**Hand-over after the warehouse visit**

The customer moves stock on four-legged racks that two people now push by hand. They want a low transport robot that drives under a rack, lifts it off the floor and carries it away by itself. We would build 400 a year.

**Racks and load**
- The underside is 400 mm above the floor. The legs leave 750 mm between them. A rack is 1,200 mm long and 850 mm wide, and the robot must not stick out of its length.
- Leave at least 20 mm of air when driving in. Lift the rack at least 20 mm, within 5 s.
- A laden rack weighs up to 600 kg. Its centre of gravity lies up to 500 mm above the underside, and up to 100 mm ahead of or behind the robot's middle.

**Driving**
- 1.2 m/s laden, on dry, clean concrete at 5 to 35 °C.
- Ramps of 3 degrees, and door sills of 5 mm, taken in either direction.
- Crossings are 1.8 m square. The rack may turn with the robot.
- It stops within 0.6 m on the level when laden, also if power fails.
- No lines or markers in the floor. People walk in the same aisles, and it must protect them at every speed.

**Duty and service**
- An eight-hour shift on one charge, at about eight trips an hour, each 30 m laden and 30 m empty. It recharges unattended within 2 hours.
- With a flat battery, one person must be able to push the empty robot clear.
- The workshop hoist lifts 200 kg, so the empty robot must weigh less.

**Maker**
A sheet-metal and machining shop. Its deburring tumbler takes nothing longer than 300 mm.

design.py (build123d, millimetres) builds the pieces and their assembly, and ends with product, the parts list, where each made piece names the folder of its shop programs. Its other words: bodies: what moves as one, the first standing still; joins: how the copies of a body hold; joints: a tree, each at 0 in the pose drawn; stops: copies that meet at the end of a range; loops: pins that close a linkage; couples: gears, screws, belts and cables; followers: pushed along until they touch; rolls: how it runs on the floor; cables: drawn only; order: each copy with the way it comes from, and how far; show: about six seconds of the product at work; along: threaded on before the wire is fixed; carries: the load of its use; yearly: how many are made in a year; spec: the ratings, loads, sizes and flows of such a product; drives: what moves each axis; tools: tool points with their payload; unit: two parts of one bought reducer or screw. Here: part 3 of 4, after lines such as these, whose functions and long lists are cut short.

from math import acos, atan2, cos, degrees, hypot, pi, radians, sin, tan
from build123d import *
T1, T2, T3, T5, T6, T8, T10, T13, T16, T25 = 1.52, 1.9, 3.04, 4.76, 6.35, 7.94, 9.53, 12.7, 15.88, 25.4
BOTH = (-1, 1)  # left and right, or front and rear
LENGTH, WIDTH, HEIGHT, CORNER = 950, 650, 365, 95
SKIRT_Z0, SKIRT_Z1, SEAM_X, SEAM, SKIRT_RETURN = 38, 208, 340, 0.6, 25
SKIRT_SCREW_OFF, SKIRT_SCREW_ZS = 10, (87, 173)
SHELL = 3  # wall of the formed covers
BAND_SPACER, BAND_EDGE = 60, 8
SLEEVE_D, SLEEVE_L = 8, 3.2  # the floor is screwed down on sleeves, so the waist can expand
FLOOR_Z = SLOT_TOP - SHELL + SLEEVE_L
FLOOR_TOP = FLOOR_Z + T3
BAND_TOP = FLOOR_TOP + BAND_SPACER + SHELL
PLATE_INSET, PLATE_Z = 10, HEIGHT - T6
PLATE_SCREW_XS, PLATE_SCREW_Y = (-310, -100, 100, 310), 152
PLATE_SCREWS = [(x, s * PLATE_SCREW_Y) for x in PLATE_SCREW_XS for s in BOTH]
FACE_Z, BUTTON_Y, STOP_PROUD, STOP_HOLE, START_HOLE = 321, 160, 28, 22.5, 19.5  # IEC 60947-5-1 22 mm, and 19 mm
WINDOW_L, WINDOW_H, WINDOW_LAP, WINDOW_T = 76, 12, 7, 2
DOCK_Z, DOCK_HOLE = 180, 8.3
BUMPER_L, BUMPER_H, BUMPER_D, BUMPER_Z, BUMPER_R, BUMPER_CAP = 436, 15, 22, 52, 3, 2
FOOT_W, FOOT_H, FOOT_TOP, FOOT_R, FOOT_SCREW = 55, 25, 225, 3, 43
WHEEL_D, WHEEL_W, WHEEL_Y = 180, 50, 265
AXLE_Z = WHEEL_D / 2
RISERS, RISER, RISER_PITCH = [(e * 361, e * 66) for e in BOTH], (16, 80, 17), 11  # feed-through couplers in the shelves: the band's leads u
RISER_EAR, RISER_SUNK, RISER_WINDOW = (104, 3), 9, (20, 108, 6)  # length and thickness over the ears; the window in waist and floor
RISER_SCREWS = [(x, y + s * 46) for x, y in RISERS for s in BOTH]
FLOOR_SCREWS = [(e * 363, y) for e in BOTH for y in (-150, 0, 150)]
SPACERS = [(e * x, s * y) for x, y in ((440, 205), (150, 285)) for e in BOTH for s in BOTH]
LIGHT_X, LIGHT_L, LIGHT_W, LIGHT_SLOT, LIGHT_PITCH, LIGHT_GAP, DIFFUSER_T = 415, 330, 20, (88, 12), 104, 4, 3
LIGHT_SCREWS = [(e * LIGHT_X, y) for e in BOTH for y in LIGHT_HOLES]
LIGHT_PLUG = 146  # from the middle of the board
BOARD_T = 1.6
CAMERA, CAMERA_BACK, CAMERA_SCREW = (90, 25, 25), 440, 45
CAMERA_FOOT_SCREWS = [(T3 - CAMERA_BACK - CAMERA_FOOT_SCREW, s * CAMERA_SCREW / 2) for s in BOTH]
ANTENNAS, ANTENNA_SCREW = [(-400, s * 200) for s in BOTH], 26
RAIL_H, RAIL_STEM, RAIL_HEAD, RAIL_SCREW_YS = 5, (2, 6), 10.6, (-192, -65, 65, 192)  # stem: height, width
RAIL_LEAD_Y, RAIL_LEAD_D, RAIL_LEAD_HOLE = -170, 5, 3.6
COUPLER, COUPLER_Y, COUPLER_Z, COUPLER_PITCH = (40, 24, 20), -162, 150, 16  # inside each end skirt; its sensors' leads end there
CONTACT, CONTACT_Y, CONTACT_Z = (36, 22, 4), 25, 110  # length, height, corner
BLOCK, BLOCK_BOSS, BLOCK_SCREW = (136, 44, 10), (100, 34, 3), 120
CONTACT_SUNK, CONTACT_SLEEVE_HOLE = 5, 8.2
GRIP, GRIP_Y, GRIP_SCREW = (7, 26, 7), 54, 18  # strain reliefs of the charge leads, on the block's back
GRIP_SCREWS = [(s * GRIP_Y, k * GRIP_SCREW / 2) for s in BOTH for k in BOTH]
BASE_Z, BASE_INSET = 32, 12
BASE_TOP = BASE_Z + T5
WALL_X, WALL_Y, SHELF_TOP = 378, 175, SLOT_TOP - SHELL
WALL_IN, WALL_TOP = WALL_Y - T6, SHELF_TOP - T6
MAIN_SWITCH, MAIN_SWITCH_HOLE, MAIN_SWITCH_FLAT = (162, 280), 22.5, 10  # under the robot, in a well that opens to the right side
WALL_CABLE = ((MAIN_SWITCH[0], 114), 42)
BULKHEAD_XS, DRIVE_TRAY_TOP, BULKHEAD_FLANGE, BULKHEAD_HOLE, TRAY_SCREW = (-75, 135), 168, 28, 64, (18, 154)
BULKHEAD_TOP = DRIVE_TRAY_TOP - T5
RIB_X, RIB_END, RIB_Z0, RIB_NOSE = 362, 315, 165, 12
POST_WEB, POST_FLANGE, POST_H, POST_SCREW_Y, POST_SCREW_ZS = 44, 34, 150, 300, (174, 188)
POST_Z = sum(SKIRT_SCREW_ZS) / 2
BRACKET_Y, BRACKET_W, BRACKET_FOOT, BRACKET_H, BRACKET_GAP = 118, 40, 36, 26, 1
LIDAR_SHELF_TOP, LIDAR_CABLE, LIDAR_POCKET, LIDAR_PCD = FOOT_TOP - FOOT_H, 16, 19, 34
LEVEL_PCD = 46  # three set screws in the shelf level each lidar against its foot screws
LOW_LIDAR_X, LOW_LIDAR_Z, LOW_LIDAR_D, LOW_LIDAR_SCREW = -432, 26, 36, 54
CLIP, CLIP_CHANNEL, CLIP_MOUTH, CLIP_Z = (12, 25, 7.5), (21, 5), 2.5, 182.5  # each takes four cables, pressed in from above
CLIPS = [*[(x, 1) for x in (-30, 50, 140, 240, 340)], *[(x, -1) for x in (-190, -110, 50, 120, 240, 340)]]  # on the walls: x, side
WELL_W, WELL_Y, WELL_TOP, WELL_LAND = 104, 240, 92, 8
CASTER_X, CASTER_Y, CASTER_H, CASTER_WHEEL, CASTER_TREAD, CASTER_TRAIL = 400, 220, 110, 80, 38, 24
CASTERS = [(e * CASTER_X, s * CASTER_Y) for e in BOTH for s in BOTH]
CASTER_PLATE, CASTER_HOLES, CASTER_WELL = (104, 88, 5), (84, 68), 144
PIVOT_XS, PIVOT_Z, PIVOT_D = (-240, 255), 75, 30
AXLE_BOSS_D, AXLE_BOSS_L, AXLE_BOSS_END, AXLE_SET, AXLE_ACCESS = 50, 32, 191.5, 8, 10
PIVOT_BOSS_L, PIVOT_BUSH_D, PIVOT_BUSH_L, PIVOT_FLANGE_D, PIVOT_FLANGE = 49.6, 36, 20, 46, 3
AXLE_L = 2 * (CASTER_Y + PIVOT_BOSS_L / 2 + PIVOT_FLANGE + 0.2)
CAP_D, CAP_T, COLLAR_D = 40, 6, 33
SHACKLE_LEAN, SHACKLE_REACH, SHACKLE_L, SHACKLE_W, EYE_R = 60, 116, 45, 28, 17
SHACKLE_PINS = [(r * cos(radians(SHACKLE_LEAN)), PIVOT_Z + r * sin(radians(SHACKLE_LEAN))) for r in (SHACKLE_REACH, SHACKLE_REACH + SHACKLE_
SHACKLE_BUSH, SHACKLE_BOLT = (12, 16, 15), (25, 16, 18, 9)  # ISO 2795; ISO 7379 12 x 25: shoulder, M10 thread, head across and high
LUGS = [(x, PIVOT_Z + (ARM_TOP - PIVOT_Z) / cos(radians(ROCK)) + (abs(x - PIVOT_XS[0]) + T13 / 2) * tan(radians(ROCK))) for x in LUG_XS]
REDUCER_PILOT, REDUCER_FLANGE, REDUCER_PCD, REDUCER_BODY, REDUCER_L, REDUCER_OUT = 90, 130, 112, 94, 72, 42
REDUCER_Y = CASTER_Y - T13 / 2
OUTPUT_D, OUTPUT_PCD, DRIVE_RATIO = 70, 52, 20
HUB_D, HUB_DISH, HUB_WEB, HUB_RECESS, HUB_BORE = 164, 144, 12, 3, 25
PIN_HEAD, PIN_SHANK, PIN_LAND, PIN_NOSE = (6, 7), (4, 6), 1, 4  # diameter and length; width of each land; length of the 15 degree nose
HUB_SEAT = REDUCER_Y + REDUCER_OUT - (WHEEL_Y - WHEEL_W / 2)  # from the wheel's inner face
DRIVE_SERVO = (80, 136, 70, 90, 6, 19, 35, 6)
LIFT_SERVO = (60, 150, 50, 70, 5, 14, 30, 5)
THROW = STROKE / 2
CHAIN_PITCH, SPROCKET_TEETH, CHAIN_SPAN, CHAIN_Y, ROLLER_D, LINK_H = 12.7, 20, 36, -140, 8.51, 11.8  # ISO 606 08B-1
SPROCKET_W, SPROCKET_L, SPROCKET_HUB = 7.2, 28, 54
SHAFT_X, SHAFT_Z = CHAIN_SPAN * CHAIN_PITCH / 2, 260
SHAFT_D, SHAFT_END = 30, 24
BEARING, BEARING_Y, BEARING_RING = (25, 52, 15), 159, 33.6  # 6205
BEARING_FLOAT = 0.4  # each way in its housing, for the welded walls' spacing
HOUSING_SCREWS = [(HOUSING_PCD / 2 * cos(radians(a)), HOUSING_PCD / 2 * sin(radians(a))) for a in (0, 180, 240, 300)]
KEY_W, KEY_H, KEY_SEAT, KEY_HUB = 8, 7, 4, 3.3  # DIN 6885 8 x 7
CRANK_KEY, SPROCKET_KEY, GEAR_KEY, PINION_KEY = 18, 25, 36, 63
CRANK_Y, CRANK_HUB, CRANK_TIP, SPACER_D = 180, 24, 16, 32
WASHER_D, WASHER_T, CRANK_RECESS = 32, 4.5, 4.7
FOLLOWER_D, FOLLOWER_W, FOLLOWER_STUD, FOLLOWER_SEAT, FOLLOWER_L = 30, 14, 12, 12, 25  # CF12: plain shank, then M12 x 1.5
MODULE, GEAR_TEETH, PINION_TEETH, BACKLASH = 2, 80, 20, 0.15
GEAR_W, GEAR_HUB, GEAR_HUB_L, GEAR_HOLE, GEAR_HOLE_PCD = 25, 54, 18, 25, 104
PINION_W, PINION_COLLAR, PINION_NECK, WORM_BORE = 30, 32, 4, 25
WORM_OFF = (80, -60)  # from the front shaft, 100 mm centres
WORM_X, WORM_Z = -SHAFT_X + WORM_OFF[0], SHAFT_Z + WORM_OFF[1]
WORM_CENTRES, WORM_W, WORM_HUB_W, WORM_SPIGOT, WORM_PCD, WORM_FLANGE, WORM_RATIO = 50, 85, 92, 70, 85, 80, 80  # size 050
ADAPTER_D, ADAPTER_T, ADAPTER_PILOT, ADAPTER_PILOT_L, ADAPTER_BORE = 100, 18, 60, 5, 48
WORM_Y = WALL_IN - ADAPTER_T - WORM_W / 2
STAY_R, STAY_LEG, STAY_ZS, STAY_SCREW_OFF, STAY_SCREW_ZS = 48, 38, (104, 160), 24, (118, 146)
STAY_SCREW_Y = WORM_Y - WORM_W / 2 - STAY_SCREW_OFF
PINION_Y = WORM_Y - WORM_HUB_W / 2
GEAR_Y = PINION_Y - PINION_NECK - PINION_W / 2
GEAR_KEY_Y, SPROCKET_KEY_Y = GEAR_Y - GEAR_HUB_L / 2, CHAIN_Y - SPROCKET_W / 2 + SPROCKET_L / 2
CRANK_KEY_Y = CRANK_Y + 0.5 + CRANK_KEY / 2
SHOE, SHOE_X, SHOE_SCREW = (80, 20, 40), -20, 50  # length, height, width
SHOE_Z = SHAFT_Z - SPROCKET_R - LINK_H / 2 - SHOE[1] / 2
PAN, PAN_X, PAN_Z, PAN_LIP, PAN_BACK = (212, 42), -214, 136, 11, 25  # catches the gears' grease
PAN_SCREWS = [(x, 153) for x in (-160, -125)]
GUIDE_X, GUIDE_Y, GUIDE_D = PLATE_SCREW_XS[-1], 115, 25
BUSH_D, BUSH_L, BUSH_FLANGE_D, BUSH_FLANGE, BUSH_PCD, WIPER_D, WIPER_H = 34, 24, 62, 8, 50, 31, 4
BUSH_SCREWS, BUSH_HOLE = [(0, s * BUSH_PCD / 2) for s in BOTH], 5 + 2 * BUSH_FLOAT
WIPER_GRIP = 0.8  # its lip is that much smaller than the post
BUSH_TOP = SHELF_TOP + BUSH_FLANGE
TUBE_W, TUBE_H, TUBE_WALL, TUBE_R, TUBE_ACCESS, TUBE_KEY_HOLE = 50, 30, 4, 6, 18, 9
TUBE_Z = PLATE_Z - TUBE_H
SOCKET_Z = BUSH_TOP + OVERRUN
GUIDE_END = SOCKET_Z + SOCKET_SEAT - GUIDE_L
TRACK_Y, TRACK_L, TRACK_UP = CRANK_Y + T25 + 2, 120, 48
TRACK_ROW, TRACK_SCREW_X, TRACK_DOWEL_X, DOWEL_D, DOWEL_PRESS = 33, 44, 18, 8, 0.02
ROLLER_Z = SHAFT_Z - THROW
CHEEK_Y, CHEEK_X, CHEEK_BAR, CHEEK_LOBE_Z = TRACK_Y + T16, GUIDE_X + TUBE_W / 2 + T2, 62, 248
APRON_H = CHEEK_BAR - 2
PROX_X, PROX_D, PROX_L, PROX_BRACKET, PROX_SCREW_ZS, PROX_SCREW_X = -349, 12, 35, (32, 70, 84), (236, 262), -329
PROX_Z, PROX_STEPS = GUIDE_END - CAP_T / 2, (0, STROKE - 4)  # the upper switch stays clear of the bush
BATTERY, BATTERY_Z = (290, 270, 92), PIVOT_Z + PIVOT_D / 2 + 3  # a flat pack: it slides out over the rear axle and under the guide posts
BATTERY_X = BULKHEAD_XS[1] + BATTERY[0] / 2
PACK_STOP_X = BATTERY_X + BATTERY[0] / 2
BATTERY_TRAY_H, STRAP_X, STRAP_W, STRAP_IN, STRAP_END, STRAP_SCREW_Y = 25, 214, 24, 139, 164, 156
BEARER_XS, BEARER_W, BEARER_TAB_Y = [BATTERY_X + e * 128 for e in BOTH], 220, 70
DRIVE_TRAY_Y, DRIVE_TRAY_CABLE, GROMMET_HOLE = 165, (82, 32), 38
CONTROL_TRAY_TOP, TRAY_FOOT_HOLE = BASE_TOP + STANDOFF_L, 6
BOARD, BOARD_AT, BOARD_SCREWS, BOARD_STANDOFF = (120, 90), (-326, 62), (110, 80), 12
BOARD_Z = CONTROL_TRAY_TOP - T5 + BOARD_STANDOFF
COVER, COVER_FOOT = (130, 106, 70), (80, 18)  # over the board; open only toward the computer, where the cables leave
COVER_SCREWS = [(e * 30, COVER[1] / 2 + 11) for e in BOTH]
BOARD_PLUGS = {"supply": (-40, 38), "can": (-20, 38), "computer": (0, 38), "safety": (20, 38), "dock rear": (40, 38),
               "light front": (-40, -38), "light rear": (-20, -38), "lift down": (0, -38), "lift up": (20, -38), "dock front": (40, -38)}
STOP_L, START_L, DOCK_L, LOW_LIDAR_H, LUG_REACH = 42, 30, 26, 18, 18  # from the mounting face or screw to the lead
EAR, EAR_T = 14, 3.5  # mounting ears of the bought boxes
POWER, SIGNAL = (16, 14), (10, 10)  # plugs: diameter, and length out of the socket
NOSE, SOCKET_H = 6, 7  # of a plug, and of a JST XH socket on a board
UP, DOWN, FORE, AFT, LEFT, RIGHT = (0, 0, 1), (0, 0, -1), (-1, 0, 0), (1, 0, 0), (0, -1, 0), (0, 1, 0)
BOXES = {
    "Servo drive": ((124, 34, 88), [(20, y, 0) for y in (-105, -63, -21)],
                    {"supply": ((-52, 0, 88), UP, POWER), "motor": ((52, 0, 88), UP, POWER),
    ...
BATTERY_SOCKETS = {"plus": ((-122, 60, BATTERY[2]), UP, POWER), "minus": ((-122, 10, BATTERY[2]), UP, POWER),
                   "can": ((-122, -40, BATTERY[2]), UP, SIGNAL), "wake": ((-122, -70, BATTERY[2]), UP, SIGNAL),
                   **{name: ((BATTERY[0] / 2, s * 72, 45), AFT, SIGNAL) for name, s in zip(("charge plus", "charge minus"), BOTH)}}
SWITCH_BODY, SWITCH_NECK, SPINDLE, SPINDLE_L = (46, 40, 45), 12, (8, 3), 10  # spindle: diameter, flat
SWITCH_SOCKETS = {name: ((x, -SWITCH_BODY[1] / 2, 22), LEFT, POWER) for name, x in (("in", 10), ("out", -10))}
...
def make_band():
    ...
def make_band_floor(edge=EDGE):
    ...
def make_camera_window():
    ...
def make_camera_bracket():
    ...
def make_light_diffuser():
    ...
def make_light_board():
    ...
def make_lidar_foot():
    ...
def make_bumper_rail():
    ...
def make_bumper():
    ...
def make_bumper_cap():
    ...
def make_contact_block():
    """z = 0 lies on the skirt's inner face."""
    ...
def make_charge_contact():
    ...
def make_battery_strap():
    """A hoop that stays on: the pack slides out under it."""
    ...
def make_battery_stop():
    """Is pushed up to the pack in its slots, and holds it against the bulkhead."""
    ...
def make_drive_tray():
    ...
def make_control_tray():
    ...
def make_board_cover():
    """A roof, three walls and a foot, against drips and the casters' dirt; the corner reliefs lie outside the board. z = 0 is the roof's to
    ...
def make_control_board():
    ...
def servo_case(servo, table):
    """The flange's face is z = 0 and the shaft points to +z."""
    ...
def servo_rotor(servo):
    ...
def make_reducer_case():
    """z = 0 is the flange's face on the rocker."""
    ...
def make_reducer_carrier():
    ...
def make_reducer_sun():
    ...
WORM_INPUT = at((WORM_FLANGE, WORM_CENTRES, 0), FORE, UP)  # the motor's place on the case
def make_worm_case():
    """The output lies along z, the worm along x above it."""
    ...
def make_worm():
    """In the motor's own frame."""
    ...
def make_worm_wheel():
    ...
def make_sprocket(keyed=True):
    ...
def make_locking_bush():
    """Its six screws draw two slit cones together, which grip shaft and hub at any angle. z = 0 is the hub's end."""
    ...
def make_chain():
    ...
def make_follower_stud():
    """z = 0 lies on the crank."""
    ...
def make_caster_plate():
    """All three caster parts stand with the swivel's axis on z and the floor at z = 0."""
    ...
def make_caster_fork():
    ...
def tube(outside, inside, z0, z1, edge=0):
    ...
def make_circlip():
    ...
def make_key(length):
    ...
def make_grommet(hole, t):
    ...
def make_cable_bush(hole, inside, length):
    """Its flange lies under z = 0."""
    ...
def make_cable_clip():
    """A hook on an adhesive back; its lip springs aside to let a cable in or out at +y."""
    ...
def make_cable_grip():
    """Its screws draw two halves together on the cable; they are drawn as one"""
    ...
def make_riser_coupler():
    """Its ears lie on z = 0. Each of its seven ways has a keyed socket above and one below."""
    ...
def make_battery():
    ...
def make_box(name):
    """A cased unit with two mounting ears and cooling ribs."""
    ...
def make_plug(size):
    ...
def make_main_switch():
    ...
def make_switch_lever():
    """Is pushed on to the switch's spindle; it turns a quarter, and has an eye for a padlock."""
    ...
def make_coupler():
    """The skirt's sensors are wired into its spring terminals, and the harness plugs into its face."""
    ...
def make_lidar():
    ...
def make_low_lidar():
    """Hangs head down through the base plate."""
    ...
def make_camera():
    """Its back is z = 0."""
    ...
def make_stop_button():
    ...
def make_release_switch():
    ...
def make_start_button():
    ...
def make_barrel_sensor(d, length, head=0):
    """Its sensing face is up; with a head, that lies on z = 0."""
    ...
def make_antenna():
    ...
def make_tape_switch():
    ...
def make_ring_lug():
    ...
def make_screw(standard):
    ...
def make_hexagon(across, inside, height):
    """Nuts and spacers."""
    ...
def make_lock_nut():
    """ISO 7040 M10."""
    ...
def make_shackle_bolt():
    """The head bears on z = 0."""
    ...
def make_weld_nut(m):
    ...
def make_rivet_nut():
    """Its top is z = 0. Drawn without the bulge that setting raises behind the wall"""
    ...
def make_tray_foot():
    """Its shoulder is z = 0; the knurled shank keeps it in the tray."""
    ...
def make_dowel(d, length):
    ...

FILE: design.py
def make_diamond_pin():
    """The shoulder is z = 0, the head points to +z and its two lands to +y and -y."""
    (head, height), (shank, length) = PIN_HEAD, PIN_SHANK
    r, lean = (head - 0.01) / 2, tan(radians(30))  # g6
    apex = (r ** 2 - PIN_LAND ** 2 / 4) ** 0.5 + PIN_LAND / 2 / lean
    with BuildPart() as pin:
        with BuildSketch(Plane.XZ):
            Polygon((0, 0), (r, 0), (r, height - PIN_NOSE), (r - PIN_NOSE * tan(radians(15)), height), (0, height), align=None)
        revolve(axis=Axis.Z)
        with BuildSketch():
            Polygon((apex * lean, 0), (0, apex), (-apex * lean, 0), (0, -apex), align=None)
        extrude(amount=height, mode=Mode.INTERSECT)
        ring(shank, -length, 0)
        chamfer(rims(pin, (shank, -length)), 0.4)
    return pin.part


# ================================================================ where things stand; 1 is left, or front left
CORNERS = [(e, s) for e in BOTH for s in BOTH]
ENDS = [Rot(0, 0, 180), Location()]
turned = lambda place, points, z=0, way=UP: [place * at((x, y, z), way) for x, y in points]
on_edge = lambda y, t: Location((0, y + t / 2, 0), (90, 0, 0))
outward = lambda x, y, z, s, x_way=None: at((x, s * y, z), (0, s, 0), x_way or (-s, 0, 0))
level = lambda points, z, way=UP: turned(Location(), points, z, way)

rib_at = [at((e * (RIB_X + T5 / 2), 0, 0), (s, 0, 0), (0, s, 0)) * Pos(0, 0, -T5 / 2) for e, s in CORNERS]
caster_at = [Pos(x, y, 0) for x, y in CASTERS]
lug_at = [at((x, s * WALL_Y, z), (s, 0, 0), (0, s, 0)) * Pos(0, 0, -T13 / 2) for x, z in LUGS for s in BOTH]
pivot_at = lambda y: [outward(x, y, PIVOT_Z, s, DOWN) for x in PIVOT_XS for s in BOTH]
shackle_at = lambda y: [outward(x, CASTER_Y + y, z, s) for s in BOTH for x, z in SHACKLE_PINS]
SHACKLE_WAY = (cos(radians(SHACKLE_LEAN)), 0, sin(radians(SHACKLE_LEAN)))
shackle_plate_at = [outward(SHACKLE_PINS[0][0], CASTER_Y + y, SHACKLE_PINS[0][1], s, SHACKLE_WAY) for s in BOTH for y in (-SHACKLE_BOLT[0] / 2, SHACKLE_BOLT[0] / 2 - T5)]
reducer_at = [outward(0, REDUCER_Y, AXLE_Z, s, AFT) for s in BOTH]
motor_at = [p * Pos(0, 0, -REDUCER_L) for p in reducer_at]
wheel_at = [outward(0, WHEEL_Y - WHEEL_W / 2, AXLE_Z, s, AFT) for s in BOTH]
shaft_at = [at((e * SHAFT_X, 0, SHAFT_Z), RIGHT, UP) for e in BOTH]
shaft_end_at = lambda y: [outward(e * SHAFT_X, y, SHAFT_Z, s, UP) for e, s in CORNERS]
housing_at = [outward(e * SHAFT_X, WALL_IN, SHAFT_Z, s) for e, s in CORNERS]
key_at = lambda d, z: at((d / 2 - KEY_SEAT, 0, z), AFT, UP)
gear_at = shaft_at[0] * Pos(0, 0, GEAR_Y - GEAR_W / 2)
sprocket_at = [p * Pos(0, 0, CHAIN_Y) for p in shaft_at]
MESH = degrees(atan2(*WORM_OFF))  # from the gear's first tooth to the pinion
PHASE = (MESH + 180 + (MESH * GEAR_TEETH + 180) / PINION_TEETH) % (360 / PINION_TEETH)
pinion_at = at((WORM_X, PINION_Y, WORM_Z), RIGHT, UP) * Rot(0, 0, PHASE)
worm_at = at((WORM_X, WORM_Y, WORM_Z), LEFT, AFT)
lift_motor_at = worm_at * WORM_INPUT
stay_at = worm_at * Pos(0, 0, WORM_W / 2)
stay_foot_at = lambda x, way: [at((BULKHEAD_XS[0] + x, STAY_SCREW_Y, z), way) for z in STAY_SCREW_ZS]
washer_at = [*shaft_end_at(CRANK_Y + T25 - CRANK_RECESS), pinion_at * Pos(0, 0, WORM_HUB_W)]
follower_at = [p * Pos(-THROW, 0, 0) for p in shaft_end_at(CRANK_Y + T25)]
track_at = [outward(e * SHAFT_X, TRACK_Y, ROLLER_Z, s) for e, s in CORNERS]
guide_at = lambda z, way=UP: level(corners_of(2 * GUIDE_X, 2 * GUIDE_Y), z, way)
prox_at = [at((-GUIDE_X - COLLAR_D / 2 - 2, -GUIDE_Y, PROX_Z + z), AFT) for z in PROX_STEPS]
post_at = [at((e * RIB_X, s * (WIDTH / 2 - T1), POST_Z), (0, 0, e * s), (-e, 0, 0)) for e, s in CORNERS]
bumper_at = [end * Location((LENGTH / 2, 0, BUMPER_Z), (90, 0, 0)) for end in ENDS]
block_at = at((LENGTH / 2 - T1, 0, CONTACT_Z), AFT, RIGHT)
lug_ring_at = [block_at * at((s * CONTACT_Y, 0, -BLOCK[2]), DOWN, (s, 0, 0)) for s in BOTH]
foot_at = [lidar_place(e, LIDAR_SHELF_TOP) for e in BOTH]
camera_at = at((-CAMERA_BACK, 0, FACE_Z), FORE, RIGHT)
LIGHT_TOP = FLOOR_TOP + DIFFUSER_T + LIGHT_GAP + BOARD_T
light_at = [at((e * LIGHT_X, 0, LIGHT_TOP), DOWN, RIGHT) for e in BOTH]
battery_at = Pos(BATTERY_X, 0, BATTERY_Z + T2)
switch_at = Pos(*MAIN_SWITCH, WELL_TOP)

dock_at = [end * at((LENGTH / 2, 0, DOCK_Z), AFT) for end in ENDS]  # the rear one guides the contacts on to the dock
coupler_at = [end * at((LENGTH / 2 - T1, COUPLER_Y, COUPLER_Z), FORE, RIGHT) for end in ENDS]
PAN_Y = WORM_Y - WORM_W / 2 - T5
riser_at = [end * Pos(*RISERS[1], SHELF_TOP) for end in ENDS]
cover_at = Pos(*BOARD_AT, CONTROL_TRAY_TOP + COVER[2])
box_at = {name: [Location((x, y, z), (0, 0, turn)) for x, y, turn in BOXES[name][1]]
          for names, z in ((DRIVE_BOXES, DRIVE_TRAY_TOP), (CONTROL_BOXES, CONTROL_TRAY_TOP), (BASE_BOXES, BASE_TOP)) for name in names}

# screws as name: (standard, places); each place's z points the way the screw comes from
# Screws in metal threads, the set screws and the follower studs go in with medium threadlocker.
SCREWS = {
    "Axle set screw": ("ISO4026 M8x10", [p * at((AXLE_BOSS_D / 2, 0, 0), AFT) for p in pivot_at(AXLE_BOSS_END - AXLE_SET)]),
    "Cap screw": ("ISO4762 M10x20", [*pivot_at(AXLE_L / 2 + CAP_T), *guide_at(GUIDE_END - CAP_T, DOWN)]),
    "Reducer screw": ("ISO4762 M8x25", [q for p in reducer_at for q in turned(p, circle_of(REDUCER_PCD, 6, 30), T13)]),
    "Motor screw": ("ISO4762 M6x20", [q for p in motor_at for q in turned(p, circle_of(DRIVE_SERVO[3], 4, 45), -8, DOWN)]),
    "Wheel screw": ("ISO4762 M8x25", [q for p in wheel_at for q in turned(p, circle_of(OUTPUT_PCD, 6, 30), HUB_SEAT + HUB_WEB)]),
    "Caster screw": ("ISO4762 M8x14", [q for p in caster_at for q in turned(p, corners_of(*CASTER_HOLES), CASTER_H - CASTER_PLATE[2], DOWN)]),
    "Housing screw": ("ISO7380 M6x16", [q for p in housing_at for q in turned(p, HOUSING_SCREWS, T6)]),
    "Hub set screw": ("ISO4026 M8x12", [gear_at * at((0, GEAR_HUB / 2, -GEAR_HUB_L / 2), RIGHT), sprocket_at[0] * at((0, SPROCKET_HUB / 2, SPROCKET_L / 2 + 2), RIGHT)]),
    "End screw": ("ISO10642 M6x16", [p * Pos(0, 0, WASHER_T) for p in washer_at]),
    "Worm screw": ("ISO4762 M8x35", [outward(x, WALL_Y, z, 1) for x, z in WORM_SCREWS]),
    "Stay screw": ("ISO4762 M8x16", [*turned(stay_at, STAY_SCREWS, T5), *stay_foot_at(-T5, FORE)]),
    "Lift motor screw": ("ISO4762 M5x16", turned(lift_motor_at, circle_of(LIFT_SERVO[3], 4, 45), -8, DOWN)),
    "Shoe screw": ("ISO4762 M6x25", [outward(SHOE_X + e * SHOE_SCREW / 2, WALL_Y + 1.6, SHOE_Z, -1) for e in BOTH]),
    "Bush screw": ("ISO4762 M5x16", [q for p in guide_at(BUSH_TOP) for q in turned(p, BUSH_SCREWS)]),
    "Pan screw": ("ISO7380 M4x6", [at((x, PAN_Y - T1, z), LEFT) for x, z in PAN_SCREWS]),
    "Guide screw": ("ISO4762 M10x25", guide_at(TUBE_Z)),
    "Track screw": ("ISO10642 M8x20", [q for p in track_at for q in turned(p, [(k * TRACK_SCREW_X, TRACK_ROW) for k in BOTH], T16 + T8)]),
    "Plate screw": ("ISO10642 M6x20", level(PLATE_SCREWS, HEIGHT)),
    "Bracket screw": ("ISO7380 M5x12", [outward(PROX_SCREW_X, WALL_Y, z, -1) for z in PROX_SCREW_ZS]),
    "Post screw": ("ISO7380 M5x8", [at((e * (RIB_X - T3), s * POST_SCREW_Y, z), (-e, 0, 0)) for e, s in CORNERS for z in POST_SCREW_ZS]),
    "Skirt screw": ("ISO7380 M3x6", [outward(e * SEAM_X + k * SKIRT_SCREW_OFF, WIDTH / 2, z, s) for e, s in CORNERS for k in BOTH for z in SKIRT_SCREW_ZS]),
    "Rail screw": ("ISO7380 M3x6", [p * at((-T1, 0, y), FORE) for p in bumper_at for y in RAIL_SCREW_YS]),
    "Block screw": ("ISO7380 M4x10", turned(block_at, [(s * BLOCK_SCREW / 2, 0) for s in BOTH], T1)),
    "Contact screw": ("ISO7380 M5x14", [p * Pos(0, 0, 1) for p in lug_ring_at]),
    "Floor screw": ("ISO7380 M5x12", level(FLOOR_SCREWS, FLOOR_TOP)),
    "Spacer screw": ("ISO7380 M4x10", [*level(SPACERS, FLOOR_Z, DOWN), *level(SPACERS, BAND_TOP)]),
    "Camera screw": ("ISO7380 M3x6", turned(camera_at, [(s * CAMERA_SCREW / 2, 0) for s in BOTH], -T3, DOWN)),
    "Camera foot screw": ("ISO7380 M3x6", level(CAMERA_FOOT_SCREWS, FLOOR_Z, DOWN)),
    "Light screw": ("ISO7380 M3x12", level(LIGHT_SCREWS, LIGHT_TOP)),
    "Antenna screw": ("ISO7380 M3x5", level([(x, y + s * ANTENNA_SCREW / 2) for x, y in ANTENNAS for s in BOTH], FLOOR_TOP + 2)),
    "Foot screw": ("ISO4762 M3x25", [q for p in foot_at for q in turned(p, corners_of(FOOT_SCREW, FOOT_SCREW), FOOT_H - 4.5)]),
    "Level screw": ("ISO4026 M4x8", [q for p in foot_at for q in turned(p, circle_of(LEVEL_PCD, 3, 60), -8, DOWN)]),
    "Lidar screw": ("ISO10642 M3x10", [q for p in foot_at for q in turned(p, circle_of(LIDAR_PCD, 3), 0, DOWN)]),
    "Low lidar screw": ("ISO7380 M4x8", level([(LOW_LIDAR_X, s * LOW_LIDAR_SCREW / 2) for s in BOTH], BASE_TOP + EAR_T)),
    "Strap screw": ("ISO7380 M5x8", level([(STRAP_X, s * STRAP_SCREW_Y) for s in BOTH], BASE_TOP + T2)),
    "Battery screw": ("ISO7380 M5x8", level(PACK_STOP_SCREWS, BASE_TOP + T3)),
    "Tray screw": ("ISO7380 M5x12", level(TRAY_SCREWS, DRIVE_TRAY_TOP)),
    "Tray foot screw": ("ISO7380 M4x16", level(TRAY_FEET, CONTROL_TRAY_TOP)),
    "Box screw": ("ISO7380 M4x8", [p for name in BOXES for p in level(box_screws(name), box_at[name][0].position.Z + EAR_T)]),
    "Board screw": ("ISO7380 M3x6", level(corners_of(*BOARD_SCREWS, BOARD_AT), BOARD_Z + BOARD_T)),
    "Cover screw": ("ISO7380 M4x6", turned(cover_at, COVER_SCREWS, T1 - COVER[2])),
    "Riser screw": ("ISO7380 M3x8", level(RISER_SCREWS, SHELF_TOP + RISER_EAR[1])),
    "Grip screw": ("ISO7380 M3x16", turned(block_at, GRIP_SCREWS, -BLOCK[2] - GRIP[2], DOWN)),
}


def copies(piece, places):
    return [place * piece for place in places]


def screws(name):
    standard, places = SCREWS[name]
    return copies(make_screw(standard), places)


# ================================================================ harness
def ports(unit, place, table):
    return {f"{unit} {name}": (unit, place * at(point, way), size) for name, (point, way, size) in table.items()}


def lead(place):
    """Where a fixed lead, or a board's own socket, lets its cable out."""
    return None, place, None


PORTS = {
    **{name: port for box, places in box_at.items() for k, place in enumerate(places, 1) for name, port in ports(f"{box}-{k}", place, BOXES[box][2]).items()},
    **ports("Battery-1", battery_at, BATTERY_SOCKETS), **ports("Main switch-1", switch_at, SWITCH_SOCKETS),
    **ports("Wheel motor-1", motor_at[0], DRIVE_SOCKETS), **ports("Wheel motor-2", motor_at[1], DRIVE_SOCKETS),
    **ports("Lift motor-1", lift_motor_at, LIFT_SOCKETS), **ports("Camera-1", camera_at, CAMERA_SOCKETS),
    **ports("Skirt coupler-1", coupler_at[0], COUPLER_SOCKETS), **ports("Skirt coupler-2", coupler_at[1], COUPLER_SOCKETS),
    **ports("Riser coupler-1", riser_at[0], RISER_SOCKETS), **ports("Riser coupler-2", riser_at[1], RISER_SOCKETS),
    **{f"Skirt coupler-{k} {name} lead": lead(place * at((s * COUPLER_PITCH / 2, -s * COUPLER[1] / 2, COUPLER[2] - 6), (0, -s, 0)))
       for k, place in enumerate(coupler_at, 1) for name, s in zip(COUPLER_SOCKETS, BOTH)},
    **{f"Start button-1 {name}": lead(band_face(BUTTON_Y) * at((3 * s, 0, -START_L), DOWN)) for name, s in zip(("wake", "reset"), BOTH)},
    **{f"Control board-1 {name}": lead(Pos(*BOARD_AT, BOARD_Z + BOARD_T) * Pos(x, y, SOCKET_H)) for name, (x, y) in BOARD_PLUGS.items()},
    **{f"{piece}-{k}": lead(place * outlet) for piece, places, outlet in (
        ("Lidar", foot_at, at((0, 0, FOOT_H - LIDAR_POCKET), DOWN)), ("Light board", light_at, at((LIGHT_PLUG, 0, -SOCKET_H), DOWN)),
        ("End switch", prox_at, at((0, 0, -PROX_L), DOWN)), ("Tape switch", bumper_at, at((RAIL_H, 0, -RAIL_LEAD_Y), FORE)),
        ("Ring lug", lug_ring_at, at((LUG_REACH, 0, 3.5), AFT)), ("Antenna", level(ANTENNAS, FLOOR_TOP), at((6.5, 0, 8), AFT)),
        ("Low lidar", [Pos(LOW_LIDAR_X, 0, BASE_TOP)], Pos(0, 0, LOW_LIDAR_H)), ("Dock sensor", dock_at, at((0, 0, -DOCK_L), DOWN)),
        ("Stop button", STOP_FACES, at((0, 0, -STOP_L), DOWN)), ("Release switch", [RELEASE_FACE], at((0, 0, -STOP_L), DOWN)))
       for k, place in enumerate(places, 1)},
}
# kinds of cable: diameter, bend radius, finish. Thin-walled cores: battery 16 mm2, feeds 2 x 4 mm2, motors 3 x 2.5 mm2, charging 4 mm2
PLUS, MINUS, FEED, MOTOR = [(7, 21, f"{colour} rubber") for colour in ("red", "black", "#b03028", "orange")]
CHARGE_PLUS, CHARGE_MINUS, LOW_VOLT, DATA, CAN_BUS, SAFETY = [(4, 12, f"{colour} rubber") for colour in ("red", "black", "grey", "#2c7a4b", "#6a4a9c", "yellow")]
THIN = (3, 10, "black rubber")
# from, to, kind, and the corners of the way between them
HARNESS = [
    ("Battery-1 plus", "Main switch-1 in", PLUS, (158, 60, 228), (172, 147, 228), (172, 147, 114)),
    ("Main switch-1 out", "Fuse block-1 plus", PLUS, (152, 147, 114), (150, 145, 205), (128, 72, 205), (102, 54, 188)),
    ("Battery-1 minus", "Fuse block-1 minus", MINUS, (158, 10, 232), (112, 10, 232), (112, 10, 188)),
    ("Fuse block-1 to contactor", "Contactor-1 in", PLUS, (30, 114.5, 186)),
    ("Contactor-1 out", "Fuse block-1 from contactor", PLUS, (11, 133.5, 186)),
    ("Fuse block-1 chopper", "Brake chopper-1 bus", FEED, (-97, 10, 188), (-97, 10, 140), (-104, 40, 105)),
    ("Fuse block-1 left", "Servo drive-1 supply", FEED, (-46, 14, 314), (-32, -105, 314)),
    ("Fuse block-1 right", "Servo drive-2 supply", FEED, (-27, 14, 304), (-32, -63, 304)),
    ("Fuse block-1 lift", "Servo drive-3 supply", FEED, (-8, 14, 293), (-32, -21, 293)),
    ("Wheel motor-1 power", "Servo drive-1 motor", MOTOR, (116, -58, 90), (116, 84, 90), (90, 84, 138), (90, 26, 138), (90, 26, 215), (100, -20, 305), (72, -105, 305)),
    ("Wheel motor-2 power", "Servo drive-2 motor", MOTOR, (84, 58, 90), (84, -100, 62), (78, -100, 134), (78, 24, 134), (78, 24, 215), (86, 0, 296), (72, -63, 296)),
    ("Wheel motor-1 brake", "Servo drive-1 brake", LOW_VOLT, (105, -38, 90), (105, 72, 90), (92, 72, 122), (96, 34, 113), (96, 34, 250), (100, -10, 320), (41, -105, 320)),
    ("Wheel motor-2 brake", "Servo drive-2 brake", LOW_VOLT, (72, 38, 90), (72, -84, 70), (71, -84, 120), (71, 35, 120), (71, 35, 215), (78, 29, 310), (41, -63, 310)),
    ("Wheel motor-1 encoder", "Servo drive-1 encoder", DATA, (96, -20, 90), (96, 64, 90), (86, 64, 116), (83, 41, 117), (86, 43, 255), (90, 0, 314), (55, -105, 314)),
    ("Wheel motor-2 encoder", "Servo drive-2 encoder", DATA, (64, 20, 90), (64, -76, 68), (64, -76, 112), (78, 43, 112), (78, 43, 215), (84, 36, 304), (55, -63, 304)),
    ("Lift motor-1 power", "Servo drive-3 motor", MOTOR, (67, 48, 250), (67, 24, 292), (72, -21, 292)),
    ("Lift motor-1 encoder", "Servo drive-3 encoder", DATA, (47, 56, 250), (55, 5, 281), (55, -21, 281)),
    ("Lift motor-1 brake", "Servo drive-3 brake", LOW_VOLT, (31, 56, 250), (41, 5, 281), (41, -21, 281)),
    ("Control board-1 can", "Servo drive-3 can in", CAN_BUS, (-346, 100, 111), (-346, -13, 111), (-330, -4, 140), (-250, -5, 140), (-111, -20, 160), (-70, -42, 281), (-34, -42, 281), (-15, -21, 281)),
    ("Servo drive-3 can out", "Servo drive-2 can in", CAN_BUS, (-1, -21, 281), (-15, -63, 281)),
    ("Servo drive-2 can out", "Servo drive-1 can in", CAN_BUS, (-1, -63, 281), (-15, -105, 281)),
    ("Servo drive-1 can out", "Battery-1 can", CAN_BUS, (-1, -105, 292), (20, -84, 292), (115, -84, 275), (158, -40, 235)),
    ("Safety relay-1 drives", "Servo drive-3 stop in", SAFETY, (-144, -66, 170), (-75, -50, 292), (-8, -42, 292), (13, -21, 292)),
    ("Servo drive-3 stop out", "Servo drive-2 stop in", SAFETY, (27, -21, 281), (13, -63, 281)),
    ("Servo drive-2 stop out", "Servo drive-1 stop in", SAFETY, (27, -63, 281), (13, -105, 281)),
    ("Safety relay-1 coil", "Contactor-1 coil", SAFETY, (-144, -49, 160), (-82, 30, 212), (-62, 70, 208), (100, 70, 208)),
    ("Safety relay-1 board", "Control board-1 safety", SAFETY, (-168, -32, 124), (-250, 0, 112), (-306, -2, 111), (-306, 100, 111)),
    # the charge leads are gripped on the contact block, and have a service loop: the skirt comes 250 off before they are taut
    *[(f"Ring lug-{k}", f"Battery-1 charge {pole}", kind, (460, s * 128, 110), (460, s * 128, 162), (434, s * 128, 162), (434, s * 128, 74), (449, s * 90, 74), (450, s * 72, 140))
      for k, s, pole, kind in ((1, -1, "plus", CHARGE_PLUS), (2, 1, "minus", CHARGE_MINUS))],
    ("Fuse block-1 converter", "Converter-1 in", LOW_VOLT, (-84, 54, 188), (-84, 25, 200), (-105, -30, 200)),
    ("Converter-1 computer", "Computer-1 supply", LOW_VOLT, (-105, -102, 105), (-130, -128, 120), (-240, -128, 120), (-274, -84, 122)),
    ("Converter-1 safety", "Safety relay-1 supply", LOW_VOLT, (-105, -84, 124), (-144, -83, 124)),
    ("Converter-1 board", "Control board-1 supply", LOW_VOLT, (-105, -48, 99), (-129, 2, 104), (-240, 4, 124), (-366, -6, 126), (-366, 19, 107), (-366, 100, 111)),
    ("Converter-1 standby", "Standby battery-1 in", LOW_VOLT, (-105, -66, 140), (-202, -48, 145)),
    ("Standby battery-1 state", "Safety relay-1 release", SAFETY, (-202, -66, 124), (-168, -66, 124)),
    ("Standby battery-1 left", "Servo drive-1 release", LOW_VOLT, (-202, -102, 190), (-100, -105, 238)),
    ("Standby battery-1 right", "Servo drive-2 release", LOW_VOLT, (-202, -84, 118), (-98, -63, 238)),
    ("Control board-1 computer", "Computer-1 board", DATA, (-326, 100, 111), (-326, -14, 111), (-300, -18, 130), (-274, -18, 124)),
    ("Low lidar-1", "Computer-1 low lidar", DATA, (-432, 0, 119), (-370, -66, 119)),
    ("Lidar-1", "Computer-1 lidar front", DATA, (-409, -263, 175), (-409, -130, 175), (-370, -84, 125)),
    ("Lidar-2", "Computer-1 lidar rear", DATA, (409, 263, 175), (409, 165, 175), (-81, 165, 175), (-81, 165, 120), (-135, 33, 113), (-242, -24, 125), (-274, -50, 134)),
    # in the band; the leads of its buttons and switch have a service loop, so it lifts 200 before they are taut
    ("Stop button-1", "Riser coupler-1 top 7", SAFETY, (-380, -160, 318), (-380, -278, 324), (-354, -278, 326), (-361, -99, 326)),
    ("Start button-1 wake", "Riser coupler-1 top 1", THIN, (-376, 157, 320), (-376, 272, 318), (-354, 272, 316), (-361, -33, 316)),
    ("Start button-1 reset", "Riser coupler-1 top 2", THIN, (-382, 163, 320), (-382, 278, 326), (-354, 278, 323), (-361, -44, 323)),
    ("Antenna-2", "Riser coupler-1 top 3", THIN, (-368, 200, 299), (-370, 120, 330), (-361, -55, 330)),
    ("Light board-1", "Riser coupler-1 top 4", THIN, (-415, 146, 336), (-361, -66, 337)),
    ("Camera-1 usb", "Riser coupler-1 top 5", DATA, (-452.5, 76, 321), (-400, 76, 321), (-385, -77, 324), (-361, -77, 324)),
    ("Antenna-1", "Riser coupler-1 top 6", THIN, (-376, -200, 299), (-380, -100, 316), (-361, -88, 316)),
    ("Stop button-2", "Riser coupler-2 top 7", SAFETY, (380, 160, 318), (380, 278, 324), (354, 278, 326), (361, 99, 326)),
    ("Light board-2", "Riser coupler-2 top 6", THIN, (415, 146, 326), (385, 88, 320), (361, 88, 318)),
    ("Release switch-1", "Riser coupler-2 top 5", LOW_VOLT, (380, -160, 318), (380, -278, 324), (354, -278, 326), (361, 77, 326)),
    # from the risers down; the wake lead stays low until it has passed under the lift chain
    ("Riser coupler-1 under 1", "Battery-1 wake", THIN, (-361, -33, 215), (-260, -95, 185), (-260, -165, 185), (158, -165, 185), (158, -70, 215)),
    ("Riser coupler-1 under 2", "Safety relay-1 reset", THIN, (-361, -44, 200), (-260, -80, 160), (-168, -100, 159)),
    ("Riser coupler-1 under 3", "Computer-1 4g", THIN, (-361, -55, 200), (-352, -30, 150)),
    ("Riser coupler-1 under 4", "Control board-1 light front", THIN, (-361, -66, 235), (-392, -20, 170), (-386, -6, 102), (-366, 4, 102), (-366, 24, 102)),
    ("Riser coupler-1 under 5", "Computer-1 camera", DATA, (-361, -77, 200), (-370, -48, 150)),
    ("Riser coupler-1 under 6", "Computer-1 wifi", THIN, (-361, -88, 215), (-384, -60, 175), (-370, -30, 140)),
    ("Riser coupler-1 under 7", "Safety relay-1 stop front", SAFETY, (-361, -99, 165), (-168, -83, 138)),
    ("Riser coupler-2 under 7", "Safety relay-1 stop rear", SAFETY, (361, 99, 245), (382, 140, 232), (385, 165, 205), (385, 165, 180), (-86, 165, 180), (-86, 165, 128), (-141, 89, 125), (-144, -32, 126)),
    ("Riser coupler-2 under 6", "Control board-1 light rear", THIN, (361, 88, 238), (361, 165, 225), (361, 165, 190), (-96, 165, 190), (-96, 165, 130), (-180, 130, 112), (-235, 10, 98), (-346, 0, 97), (-346, 24, 97)),
    ("Riser coupler-2 under 5", "Standby battery-1 switch", LOW_VOLT, (361, 77, 228), (372, 165, 215), (372, 165, 185), (-91, 165, 185), (-91, 165, 124), (-190, 90, 118), (-202, -30, 126)),
    ("End switch-1", "Control board-1 lift down", THIN, (-380, -115, 204.5), (-385, -80, 160), (-326, -50, 102), (-326, 24, 102)),
    ("End switch-2", "Control board-1 lift up", THIN, (-384, -115, 260.5), (-392, -90, 150), (-306, -70, 102), (-306, 24, 102)),
    *[run for k, e in enumerate(BOTH, 1) for run in (
        (f"Tape switch-{k}", f"Skirt coupler-{k} bumper lead", THIN, (e * 459, e * RAIL_LEAD_Y, BUMPER_Z)),
        (f"Dock sensor-{k}", f"Skirt coupler-{k} dock lead", THIN, (e * 437, 0, DOCK_Z), (e * 459, e * (COUPLER_Y + COUPLER_PITCH / 2), DOCK_Z)))],
    # these four have a service loop too
    ("Skirt coupler-1 bumper", "Safety relay-1 bumper front", THIN, (-420, 170, 150), (-420, 135, 150), (-420, 132, 75), (-398, 130, 75), (-398, 130, 124), (-225, 121, 122), (-216, -10, 133), (-168, -49, 130)),
    ("Skirt coupler-1 dock", "Control board-1 dock front", THIN, (-430, 154, 150), (-430, 110, 150), (-430, 100, 75), (-408, 90, 75), (-405, 0, 135), (-286, -30, 102), (-286, 24, 102)),
    ("Skirt coupler-2 bumper", "Safety relay-1 bumper rear", THIN, (420, -170, 150), (420, -165, 204), (420, -60, 204), (396, -60, 204), (392, -165, 204), (392, -165, 175), (-144, -165, 175), (-144, -100, 175)),
    ("Skirt coupler-2 dock", "Control board-1 dock rear", THIN, (428, -154, 150), (428, -152, 197), (428, -50, 197), (380, -50, 197), (372, -150, 205), (372, -165, 180), (-235, -165, 180), (-231, -60, 148), (-270, -12, 105), (-286, 100, 111)),
]
plugged = lambda size: [PORTS[name] for run in HARNESS for name in run[:2] if PORTS[name][2] == size]
PLUGS = [(f"{piece}-{k}", unit, place) for piece, size in (("Power plug", POWER), ("Signal plug", SIGNAL)) for k, (unit, place, _) in enumerate(plugged(size), 1)]


def cable(start, end, kind, *corners):
    """Straight runs with round corners. A wheel motor's cable rides on the rocker as far as its first bend."""
    d, radius, finish = kind
    tips = [Plane(place).offset(size[1] if size else 0) for _, place, size in (PORTS[start], PORTS[end])]
    line = [tips[0].origin, *map(Vector, corners), tips[1].origin]
    for tip, k in zip(tips, (1, -2)):  # it leaves both plugs straight
        line[k] = tip.origin + tip.z_dir * (line[k] - tip.origin).dot(tip.z_dir)
    ways = [(b - a).normalized() for a, b in zip(line, line[1:])]
    marks = [(line[0], ways[0])]
    for corner, into, out in zip(line[1:], ways, ways[1:]):
        cut = radius * tan(radians(into.get_angle(out)) / 2)
        marks += [(corner - into * cut, into), (corner + out * cut, out)]
    marks.append((line[-1], ways[-1]))
    marks = [marks[0], *[b for a, b in zip(marks, marks[1:]) if (b[0] - a[0]).length > 2]]
    rocker = {"Wheel motor-1": "left rocker", "Wheel motor-2": "right rocker"}.get(PORTS[start][0])
    rides = lambda point: rocker and (point == line[0] or (point - line[1]).length < radius + 1)
    return {"d": d, "finish": finish, "through": [[rocker if rides(p) else "frame", [round(v, 2) for v in p], [round(v, 4) + 0 for v in way]] for p, way in marks]}


if __name__ == "__main__":
    assembly = Compound(children=[
        Pos(0, 0, BASE_Z) * make_base_plate(),  # Base plate-1
        *copies(make_side_wall(), [on_edge(s * (WALL_Y - T6 / 2), T6) for s in BOTH]),  # Side wall
        *copies(make_bulkhead(), [Pos(x, 0, BASE_TOP) * end for x, end in zip(BULKHEAD_XS, ENDS[::-1])]),  # Bulkhead
        *copies(make_weld_nut(5), level(TRAY_SCREWS, BULKHEAD_TOP - T3, DOWN)),  # Tray nut
        *copies(make_weld_nut(8), stay_foot_at(T3, AFT)),  # Stay nut
        *copies(make_guide_shelf(), [end * Pos(0, 0, WALL_TOP) for end in ENDS]),  # Guide shelf
        *copies(make_front_rib(), rib_at[:2]),  # Front rib
        *copies(make_rear_rib(), rib_at[2:]),  # Rear rib
        *copies(make_lidar_shelf(), [end * Pos(0, 0, LIDAR_SHELF_TOP - T5) for end in ENDS]),  # Lidar shelf
        *copies(make_caster_pad(), [p * Pos(0, 0, CASTER_H) for p in caster_at]),  # Caster pad
        *copies(make_stop_lug(), lug_at),  # Stop lug
        *copies(make_axle_boss(), pivot_at(AXLE_BOSS_END - AXLE_BOSS_L)),  # Axle boss
        *copies(make_bumper_bracket(), [end * Pos(LENGTH / 2 - T1 - BRACKET_GAP, s * BRACKET_Y, BASE_TOP) for end in ENDS for s in BOTH]),  # Bumper bracket
        *copies(make_tray_bearer(), [at((x - T3 / 2, 0, BASE_TOP), AFT) for x in BEARER_XS]),  # Tray bearer
        Pos(BATTERY_X, 0, BATTERY_Z) * make_battery_tray(),  # Battery tray-1
        switch_at * make_switch_well(),  # Switch well-1
        *copies(make_pivot_axle(), [at((x, -AXLE_L / 2, PIVOT_Z), RIGHT) for x in PIVOT_XS]),  # Pivot axle
        *copies(make_axle_cap(), pivot_at(AXLE_L / 2)),  # Axle cap
        *copies(make_rocker_arm(), [on_edge(s * CASTER_Y, T13) for s in BOTH]),  # Rocker arm
        *copies(make_trailing_arm(), [on_edge(s * CASTER_Y, T13) for s in BOTH]),  # Trailing arm
        *copies(tube(SHACKLE_BUSH[1] + 0.04, SHACKLE_BUSH[0] + 0.02, -SHACKLE_BUSH[2] / 2, SHACKLE_BUSH[2] / 2), shackle_at(0)),  # Shackle bush
        *copies(make_shackle_plate(), shackle_plate_at),  # Shackle plate
        *copies(make_shackle_bolt(), shackle_at(SHACKLE_BOLT[0] / 2)),  # Shackle bolt
        *copies(make_lock_nut(), [p * Rot(180, 0, 0) for p in shackle_at(-SHACKLE_BOLT[0] / 2)]),  # Shackle nut
        *copies(make_pivot_boss(), pivot_at(CASTER_Y - PIVOT_BOSS_L / 2)),  # Pivot boss
        *copies(make_pivot_bush(), [outward(x, k * s * CASTER_Y + PIVOT_BOSS_L / 2, PIVOT_Z, k) for x in PIVOT_XS for s in BOTH for k in BOTH]),  # Pivot bush
        *copies(make_reducer_case(), reducer_at),  # Reducer case
        *copies(make_reducer_carrier(), reducer_at),  # Reducer carrier
        *copies(make_reducer_sun(), reducer_at),  # Reducer sun
        *copies(servo_case(DRIVE_SERVO, DRIVE_SOCKETS), motor_at),  # Wheel motor
        *copies(servo_rotor(DRIVE_SERVO), motor_at),  # Wheel rotor
        *copies(make_wheel_hub(), wheel_at),  # Wheel hub
        *copies(make_tyre(), wheel_at),  # Tyre
        *copies(make_diamond_pin(), [p * at((OUTPUT_PCD / 2, 0, HUB_SEAT), DOWN) for p in wheel_at]),  # Wheel dowel
        *copies(make_caster_plate(), caster_at),  # Caster plate
        *copies(make_caster_fork(), caster_at),  # Caster fork
        *copies(tube(CASTER_WHEEL, 12.1, -CASTER_TREAD / 2, CASTER_TREAD / 2, 4), [p * at((CASTER_TRAIL, 0, CASTER_WHEEL / 2), RIGHT) for p in caster_at]),  # Caster wheel
        shaft_at[0] * make_front_shaft(),  # Front shaft-1
        shaft_at[1] * make_rear_shaft(),  # Rear shaft-1
        *copies(make_bearing_housing(), housing_at),  # Bearing housing
        *copies(tube(BEARING[1], BEARING_RING + 0.1, 0, BEARING[2]), shaft_end_at(BEARING_Y)),  # Bearing outer
        *copies(tube(BEARING_RING, BEARING[0], 0, BEARING[2]), shaft_end_at(BEARING_Y)),  # Bearing inner
        *copies(make_circlip(), shaft_end_at(BEARING_Y + BEARING[2] + BEARING_FLOAT + 0.05)),  # Circlip

        *copies(make_crank_spacer(), shaft_end_at(BEARING_Y + BEARING[2])),  # Crank spacer
        *copies(make_crank(), shaft_end_at(CRANK_Y)),  # Crank
        *copies(make_key(CRANK_KEY), [p * key_at(SHAFT_END, s * CRANK_KEY_Y) for p in shaft_at for s in BOTH]),  # Crank key
        *copies(make_end_washer(), washer_at),  # End washer
        *copies(make_follower_stud(), follower_at),  # Follower stud
        *copies(tube(FOLLOWER_D, 15.05, 0.65, FOLLOWER_W + 0.65, 0.6), follower_at),  # Follower roller
        gear_at * make_gear(),  # Gear-1
        shaft_at[0] * key_at(SHAFT_D, GEAR_KEY_Y) * make_key(GEAR_KEY),  # Gear key-1
        sprocket_at[0] * make_sprocket(),  # Sprocket-1
        sprocket_at[1] * make_sprocket(keyed=False),  # Timing sprocket-1
        sprocket_at[1] * Pos(0, 0, SPROCKET_L - SPROCKET_W / 2) * make_locking_bush(),  # Locking bush-1
        shaft_at[0] * key_at(SHAFT_D, SPROCKET_KEY_Y) * make_key(SPROCKET_KEY),  # Sprocket key-1
        at((0, CHAIN_Y, SHAFT_Z), LEFT, AFT) * make_chain(),  # Chain-1
        outward(SHOE_X, WALL_IN, SHOE_Z, -1) * make_chain_shoe(),  # Chain shoe-1
        *copies(tube(12, 6.4, 0, 1.6), [p * Pos(0, 0, -1.6) for p in SCREWS["Shoe screw"][1]]),  # Shoe washer
        pinion_at * make_pinion(),  # Pinion-1
        pinion_at * key_at(WORM_BORE, WORM_HUB_W / 2) * make_key(PINION_KEY),  # Pinion key-1
        worm_at * make_worm_case(),  # Worm case-1
        pinion_at * Pos(0, 0, WORM_HUB_W / 2) * make_worm_wheel(),  # Worm wheel-1
        lift_motor_at * make_worm(),  # Worm-1
        lift_motor_at * servo_case(LIFT_SERVO, LIFT_SOCKETS),  # Lift motor-1
        lift_motor_at * servo_rotor(LIFT_SERVO),  # Lift rotor-1
        outward(WORM_X, WALL_IN - ADAPTER_T, WORM_Z, 1) * make_reducer_adapter(),  # Reducer adapter-1
        stay_at * make_reducer_stay(),  # Reducer stay-1
        Pos(PAN_X, PAN_Y, PAN_Z) * make_gear_pan(),  # Gear pan-1
        *copies(make_pan_end(), [at((PAN_X + e * (PAN[0] / 2 - T1), PAN_Y - PAN[1] / 2, PAN_Z), (e, 0, 0), (0, e, 0)) for e in BOTH]),  # Pan end
        *copies(make_guide_bush(), guide_at(SHELF_TOP)),  # Guide bush
        *copies(tube(WIPER_D, GUIDE_D - WIPER_GRIP, 0, WIPER_H - 0.4), guide_at(BUSH_TOP - WIPER_H)),  # Wiper
        Pos(PROX_X, -WALL_IN, PROX_Z) * make_switch_bracket(),  # Switch bracket-1
        *copies(make_barrel_sensor(PROX_D, PROX_L), prox_at),  # End switch
        *copies(make_hexagon(18, PROX_D, 6), [at((PROX_X + x, -GUIDE_Y, PROX_Z + z), way) for x, way in ((0, FORE), (T5, AFT)) for z in PROX_STEPS]),  # Switch nut
        *copies(make_cheek(), [outward(0, CHEEK_Y, 0, s) for s in BOTH]),  # Cheek
        *copies(make_cross_tube(), [Pos(x, 0, TUBE_Z + TUBE_H / 2) for x in PLATE_SCREW_XS]),  # Cross tube
        *copies(make_apron(), [end * at((CHEEK_X - T2, 0, PLATE_Z - CHEEK_BAR + APRON_H / 2), AFT) for end in ENDS]),  # Apron
        *copies(make_rivet_nut(), level(PLATE_SCREWS, PLATE_Z)),  # Rivet nut
        *copies(make_post_socket(), guide_at(SOCKET_Z)),  # Post socket
        *copies(make_guide_post(), guide_at(GUIDE_END)),  # Guide post
        *copies(make_stop_collar(), guide_at(GUIDE_END, DOWN)),  # Stop collar
        *copies(make_track(), track_at),  # Track
        *copies(make_dowel(DOWEL_D, 20), [p * Pos(k * TRACK_DOWEL_X, TRACK_ROW, T16 + T8 - 20) for p in track_at for k in BOTH]),  # Track dowel
        Pos(0, 0, PLATE_Z) * make_top_plate(),  # Top plate-1
        *copies(make_skirt_post(), post_at),  # Skirt post
        ENDS[0] * make_front_skirt(),  # Front skirt-1
        ENDS[1] * make_rear_skirt(),  # Rear skirt-1
        ENDS[0] * Pos(0, WIDTH / 2, 0) * make_side_skirt(),  # Side skirt-1
        Pos(0, WIDTH / 2, 0) * make_right_skirt(),  # Right skirt-1
        Location() * make_waist_cover(),  # Waist cover-1
        *copies(tube(SLEEVE_D, 5.3, 0, SLEEVE_L), level(FLOOR_SCREWS, SHELF_TOP)),  # Sleeve
        Pos(0, 0, FLOOR_Z) * make_band_floor(),  # Band floor-1
        *copies(make_riser_coupler(), riser_at),  # Riser coupler
        *copies(make_hexagon(7, 4, BAND_SPACER), level(SPACERS, FLOOR_TOP)),  # Band spacer
        Location() * make_band(),  # Band-1
        band_face() * Pos(0, 0, -SHELL - WINDOW_T) * make_camera_window(),  # Camera window-1
        Pos(T3 - CAMERA_BACK, 0, FLOOR_TOP) * make_camera_bracket(),  # Camera bracket-1
        camera_at * make_camera(),  # Camera-1
        *copies(make_stop_button(), STOP_FACES),  # Stop button
        *copies(make_hexagon(27, 22, 4), [face * Pos(0, 0, -SHELL - 4) for face in STOP_FACES]),  # Stop nut
        band_face(BUTTON_Y) * make_start_button(),  # Start button-1
        band_face(BUTTON_Y) * Pos(0, 0, -SHELL - 3) * make_hexagon(23, 19, 3),  # Start nut-1
        RELEASE_FACE * make_release_switch(),  # Release switch-1
        RELEASE_FACE * Pos(0, 0, -SHELL - 4) * make_hexagon(27, 22, 4),  # Release nut-1
        *copies(make_light_diffuser(), [at((e * LIGHT_X, 0, FLOOR_TOP), UP, RIGHT) for e in BOTH]),  # Light diffuser
        *copies(tube(6, 3.2, 0, LIGHT_GAP), level(LIGHT_SCREWS, FLOOR_TOP + DIFFUSER_T)),  # Light spacer
        *copies(make_light_board(), light_at),  # Light board
        *copies(make_antenna(), level(ANTENNAS, FLOOR_TOP)),  # Antenna
        *copies(make_cable_bush(LIDAR_CABLE, 13, T5 - 0.3), [p * Pos(0, 0, -T5) for p in foot_at]),  # Lidar bush
        *copies(make_lidar_foot(), foot_at),  # Lidar foot
        *copies(make_lidar(), [p * Pos(0, 0, FOOT_H - LIDAR_POCKET) for p in foot_at]),  # Lidar
        Pos(LOW_LIDAR_X, 0, BASE_TOP) * make_low_lidar(),  # Low lidar-1
        *copies(make_barrel_sensor(8, DOCK_L, 10), dock_at),  # Dock sensor
        *copies(make_hexagon(13, 8, 4), [p * Pos(0, 0, -T1 - 4) for p in dock_at]),  # Dock nut
        *copies(make_coupler(), coupler_at),  # Skirt coupler
        *copies(make_cable_bush(RAIL_LEAD_D, 3.4, T1), [end * at((LENGTH / 2 - T1, RAIL_LEAD_Y, BUMPER_Z), AFT) for end in ENDS]),  # Lead bush
        *copies(make_bumper_rail(), bumper_at),  # Bumper rail
        *copies(make_tape_switch(), [p * Pos(RAIL_H, 0, 0) for p in bumper_at]),  # Tape switch
        *copies(make_bumper(), bumper_at),  # Bumper
        *copies(make_bumper_cap(), [p * at((0, 0, s * BUMPER_L / 2), (0, 0, s)) for p in bumper_at for s in BOTH]),  # Bumper cap
        block_at * make_contact_block(),  # Contact block-1
        *copies(make_charge_contact(), turned(block_at, [(s * CONTACT_Y, 0) for s in BOTH], BLOCK_BOSS[2] - CONTACT_SUNK)),  # Charge contact
        *copies(tube(8, 5.3, -BLOCK[2], BLOCK_BOSS[2] - CONTACT_SUNK), turned(block_at, [(s * CONTACT_Y, 0) for s in BOTH])),  # Contact sleeve
        *copies(make_ring_lug(), lug_ring_at),  # Ring lug
        *copies(make_cable_grip(), turned(block_at, [(s * GRIP_Y, 0) for s in BOTH], -BLOCK[2], DOWN)),  # Cable grip
        battery_at * make_battery(),  # Battery-1
        Pos(STRAP_X, 0, BASE_TOP) * make_battery_strap(),  # Battery strap-1
        Pos(PACK_STOP_X, 0, BASE_TOP) * make_battery_stop(),  # Battery stop-1
        switch_at * make_main_switch(),  # Main switch-1
        switch_at * Pos(0, 0, -T3 - 4) * make_hexagon(27, 22, 4),  # Main switch nut-1
        switch_at * Pos(0, 0, -SWITCH_NECK) * make_switch_lever(),  # Switch lever-1
        Pos(0, 0, BULKHEAD_TOP) * make_drive_tray(),  # Drive tray-1
        Pos(*DRIVE_TRAY_CABLE, BULKHEAD_TOP) * make_grommet(GROMMET_HOLE, T5),  # Tray grommet-1
        outward(WALL_CABLE[0][0], WALL_IN, WALL_CABLE[0][1], 1) * make_grommet(WALL_CABLE[1], T6),  # Wall grommet-1
        *copies(make_cable_clip(), [at((x, s * WALL_IN, CLIP_Z), (0, -s, 0), (s, 0, 0)) for x, s in CLIPS]),  # Cable clip
        *copies(make_box("Servo drive"), box_at["Servo drive"]),  # Servo drive
        box_at["Contactor"][0] * make_box("Contactor"),  # Contactor-1
        box_at["Fuse block"][0] * make_box("Fuse block"),  # Fuse block-1
        Pos(0, 0, CONTROL_TRAY_TOP - T5) * make_control_tray(),  # Control tray-1
        *copies(make_tray_foot(), level(TRAY_FEET, CONTROL_TRAY_TOP - T5)),  # Tray foot
        *copies(tube(4.2, 3, 0, BOARD_STANDOFF), level(corners_of(*BOARD_SCREWS, BOARD_AT), CONTROL_TRAY_TOP - T5)),  # Board standoff
        Pos(*BOARD_AT, BOARD_Z) * make_control_board(),  # Control board-1
        cover_at * make_board_cover(),  # Board cover-1
        box_at["Computer"][0] * make_box("Computer"),  # Computer-1
        box_at["Converter"][0] * make_box("Converter"),  # Converter-1
        box_at["Safety relay"][0] * make_box("Safety relay"),  # Safety relay-1
        box_at["Brake chopper"][0] * make_box("Brake chopper"),  # Brake chopper-1
        box_at["Standby battery"][0] * make_box("Standby battery"),  # Standby battery-1
        *copies(make_plug(POWER), [place for _, place, _ in plugged(POWER)]),  # Power plug
        *copies(make_plug(SIGNAL), [place for _, place, _ in plugged(SIGNAL)]),  # Signal plug
        *screws("Axle set screw"),  # Axle set screw
        *screws("Cap screw"),  # Cap screw
        *screws("Reducer screw"),  # Reducer screw
        *screws("Motor screw"),  # Motor screw
        *screws("Wheel screw"),  # Wheel screw
        *screws("Caster screw"),  # Caster screw
        *screws("Housing screw"),  # Housing screw
        *screws("Hub set screw"),  # Hub set screw
        *screws("End screw"),  # End screw
        *screws("Worm screw"),  # Worm screw
        *screws("Stay screw"),  # Stay screw
        *screws("Lift motor screw"),  # Lift motor screw
        *screws("Shoe screw"),  # Shoe screw
        *screws("Bush screw"),  # Bush screw
        *screws("Pan screw"),  # Pan screw
        *screws("Guide screw"),  # Guide screw
        *screws("Track screw"),  # Track screw
        *screws("Plate screw"),  # Plate screw
        *screws("Bracket screw"),  # Bracket screw
        *screws("Post screw"),  # Post screw
        *screws("Skirt screw"),  # Skirt screw
        *screws("Rail screw"),  # Rail screw
        *screws("Block screw"),  # Block screw
        *screws("Contact screw"),  # Contact screw
        *screws("Floor screw"),  # Floor screw
        *screws("Spacer screw"),  # Spacer screw
        *screws("Camera screw"),  # Camera screw
        *screws("Camera foot screw"),  # Camera foot screw
        *screws("Light screw"),  # Light screw
        *screws("Antenna screw"),  # Antenna screw
        *screws("Foot screw"),  # Foot screw
        *screws("Level screw"),  # Level screw
        *screws("Lidar screw"),  # Lidar screw
        *screws("Low lidar screw"),  # Low lidar screw
        *screws("Strap screw"),  # Strap screw
        *screws("Battery screw"),  # Battery screw
        *screws("Tray screw"),  # Tray screw
        *screws("Tray foot screw"),  # Tray foot screw
        *screws("Box screw"),  # Box screw
        *screws("Board screw"),  # Board screw
        *screws("Cover screw"),  # Cover screw
        *screws("Riser screw"),  # Riser screw
        *screws("Grip screw"),  # Grip screw
    ])
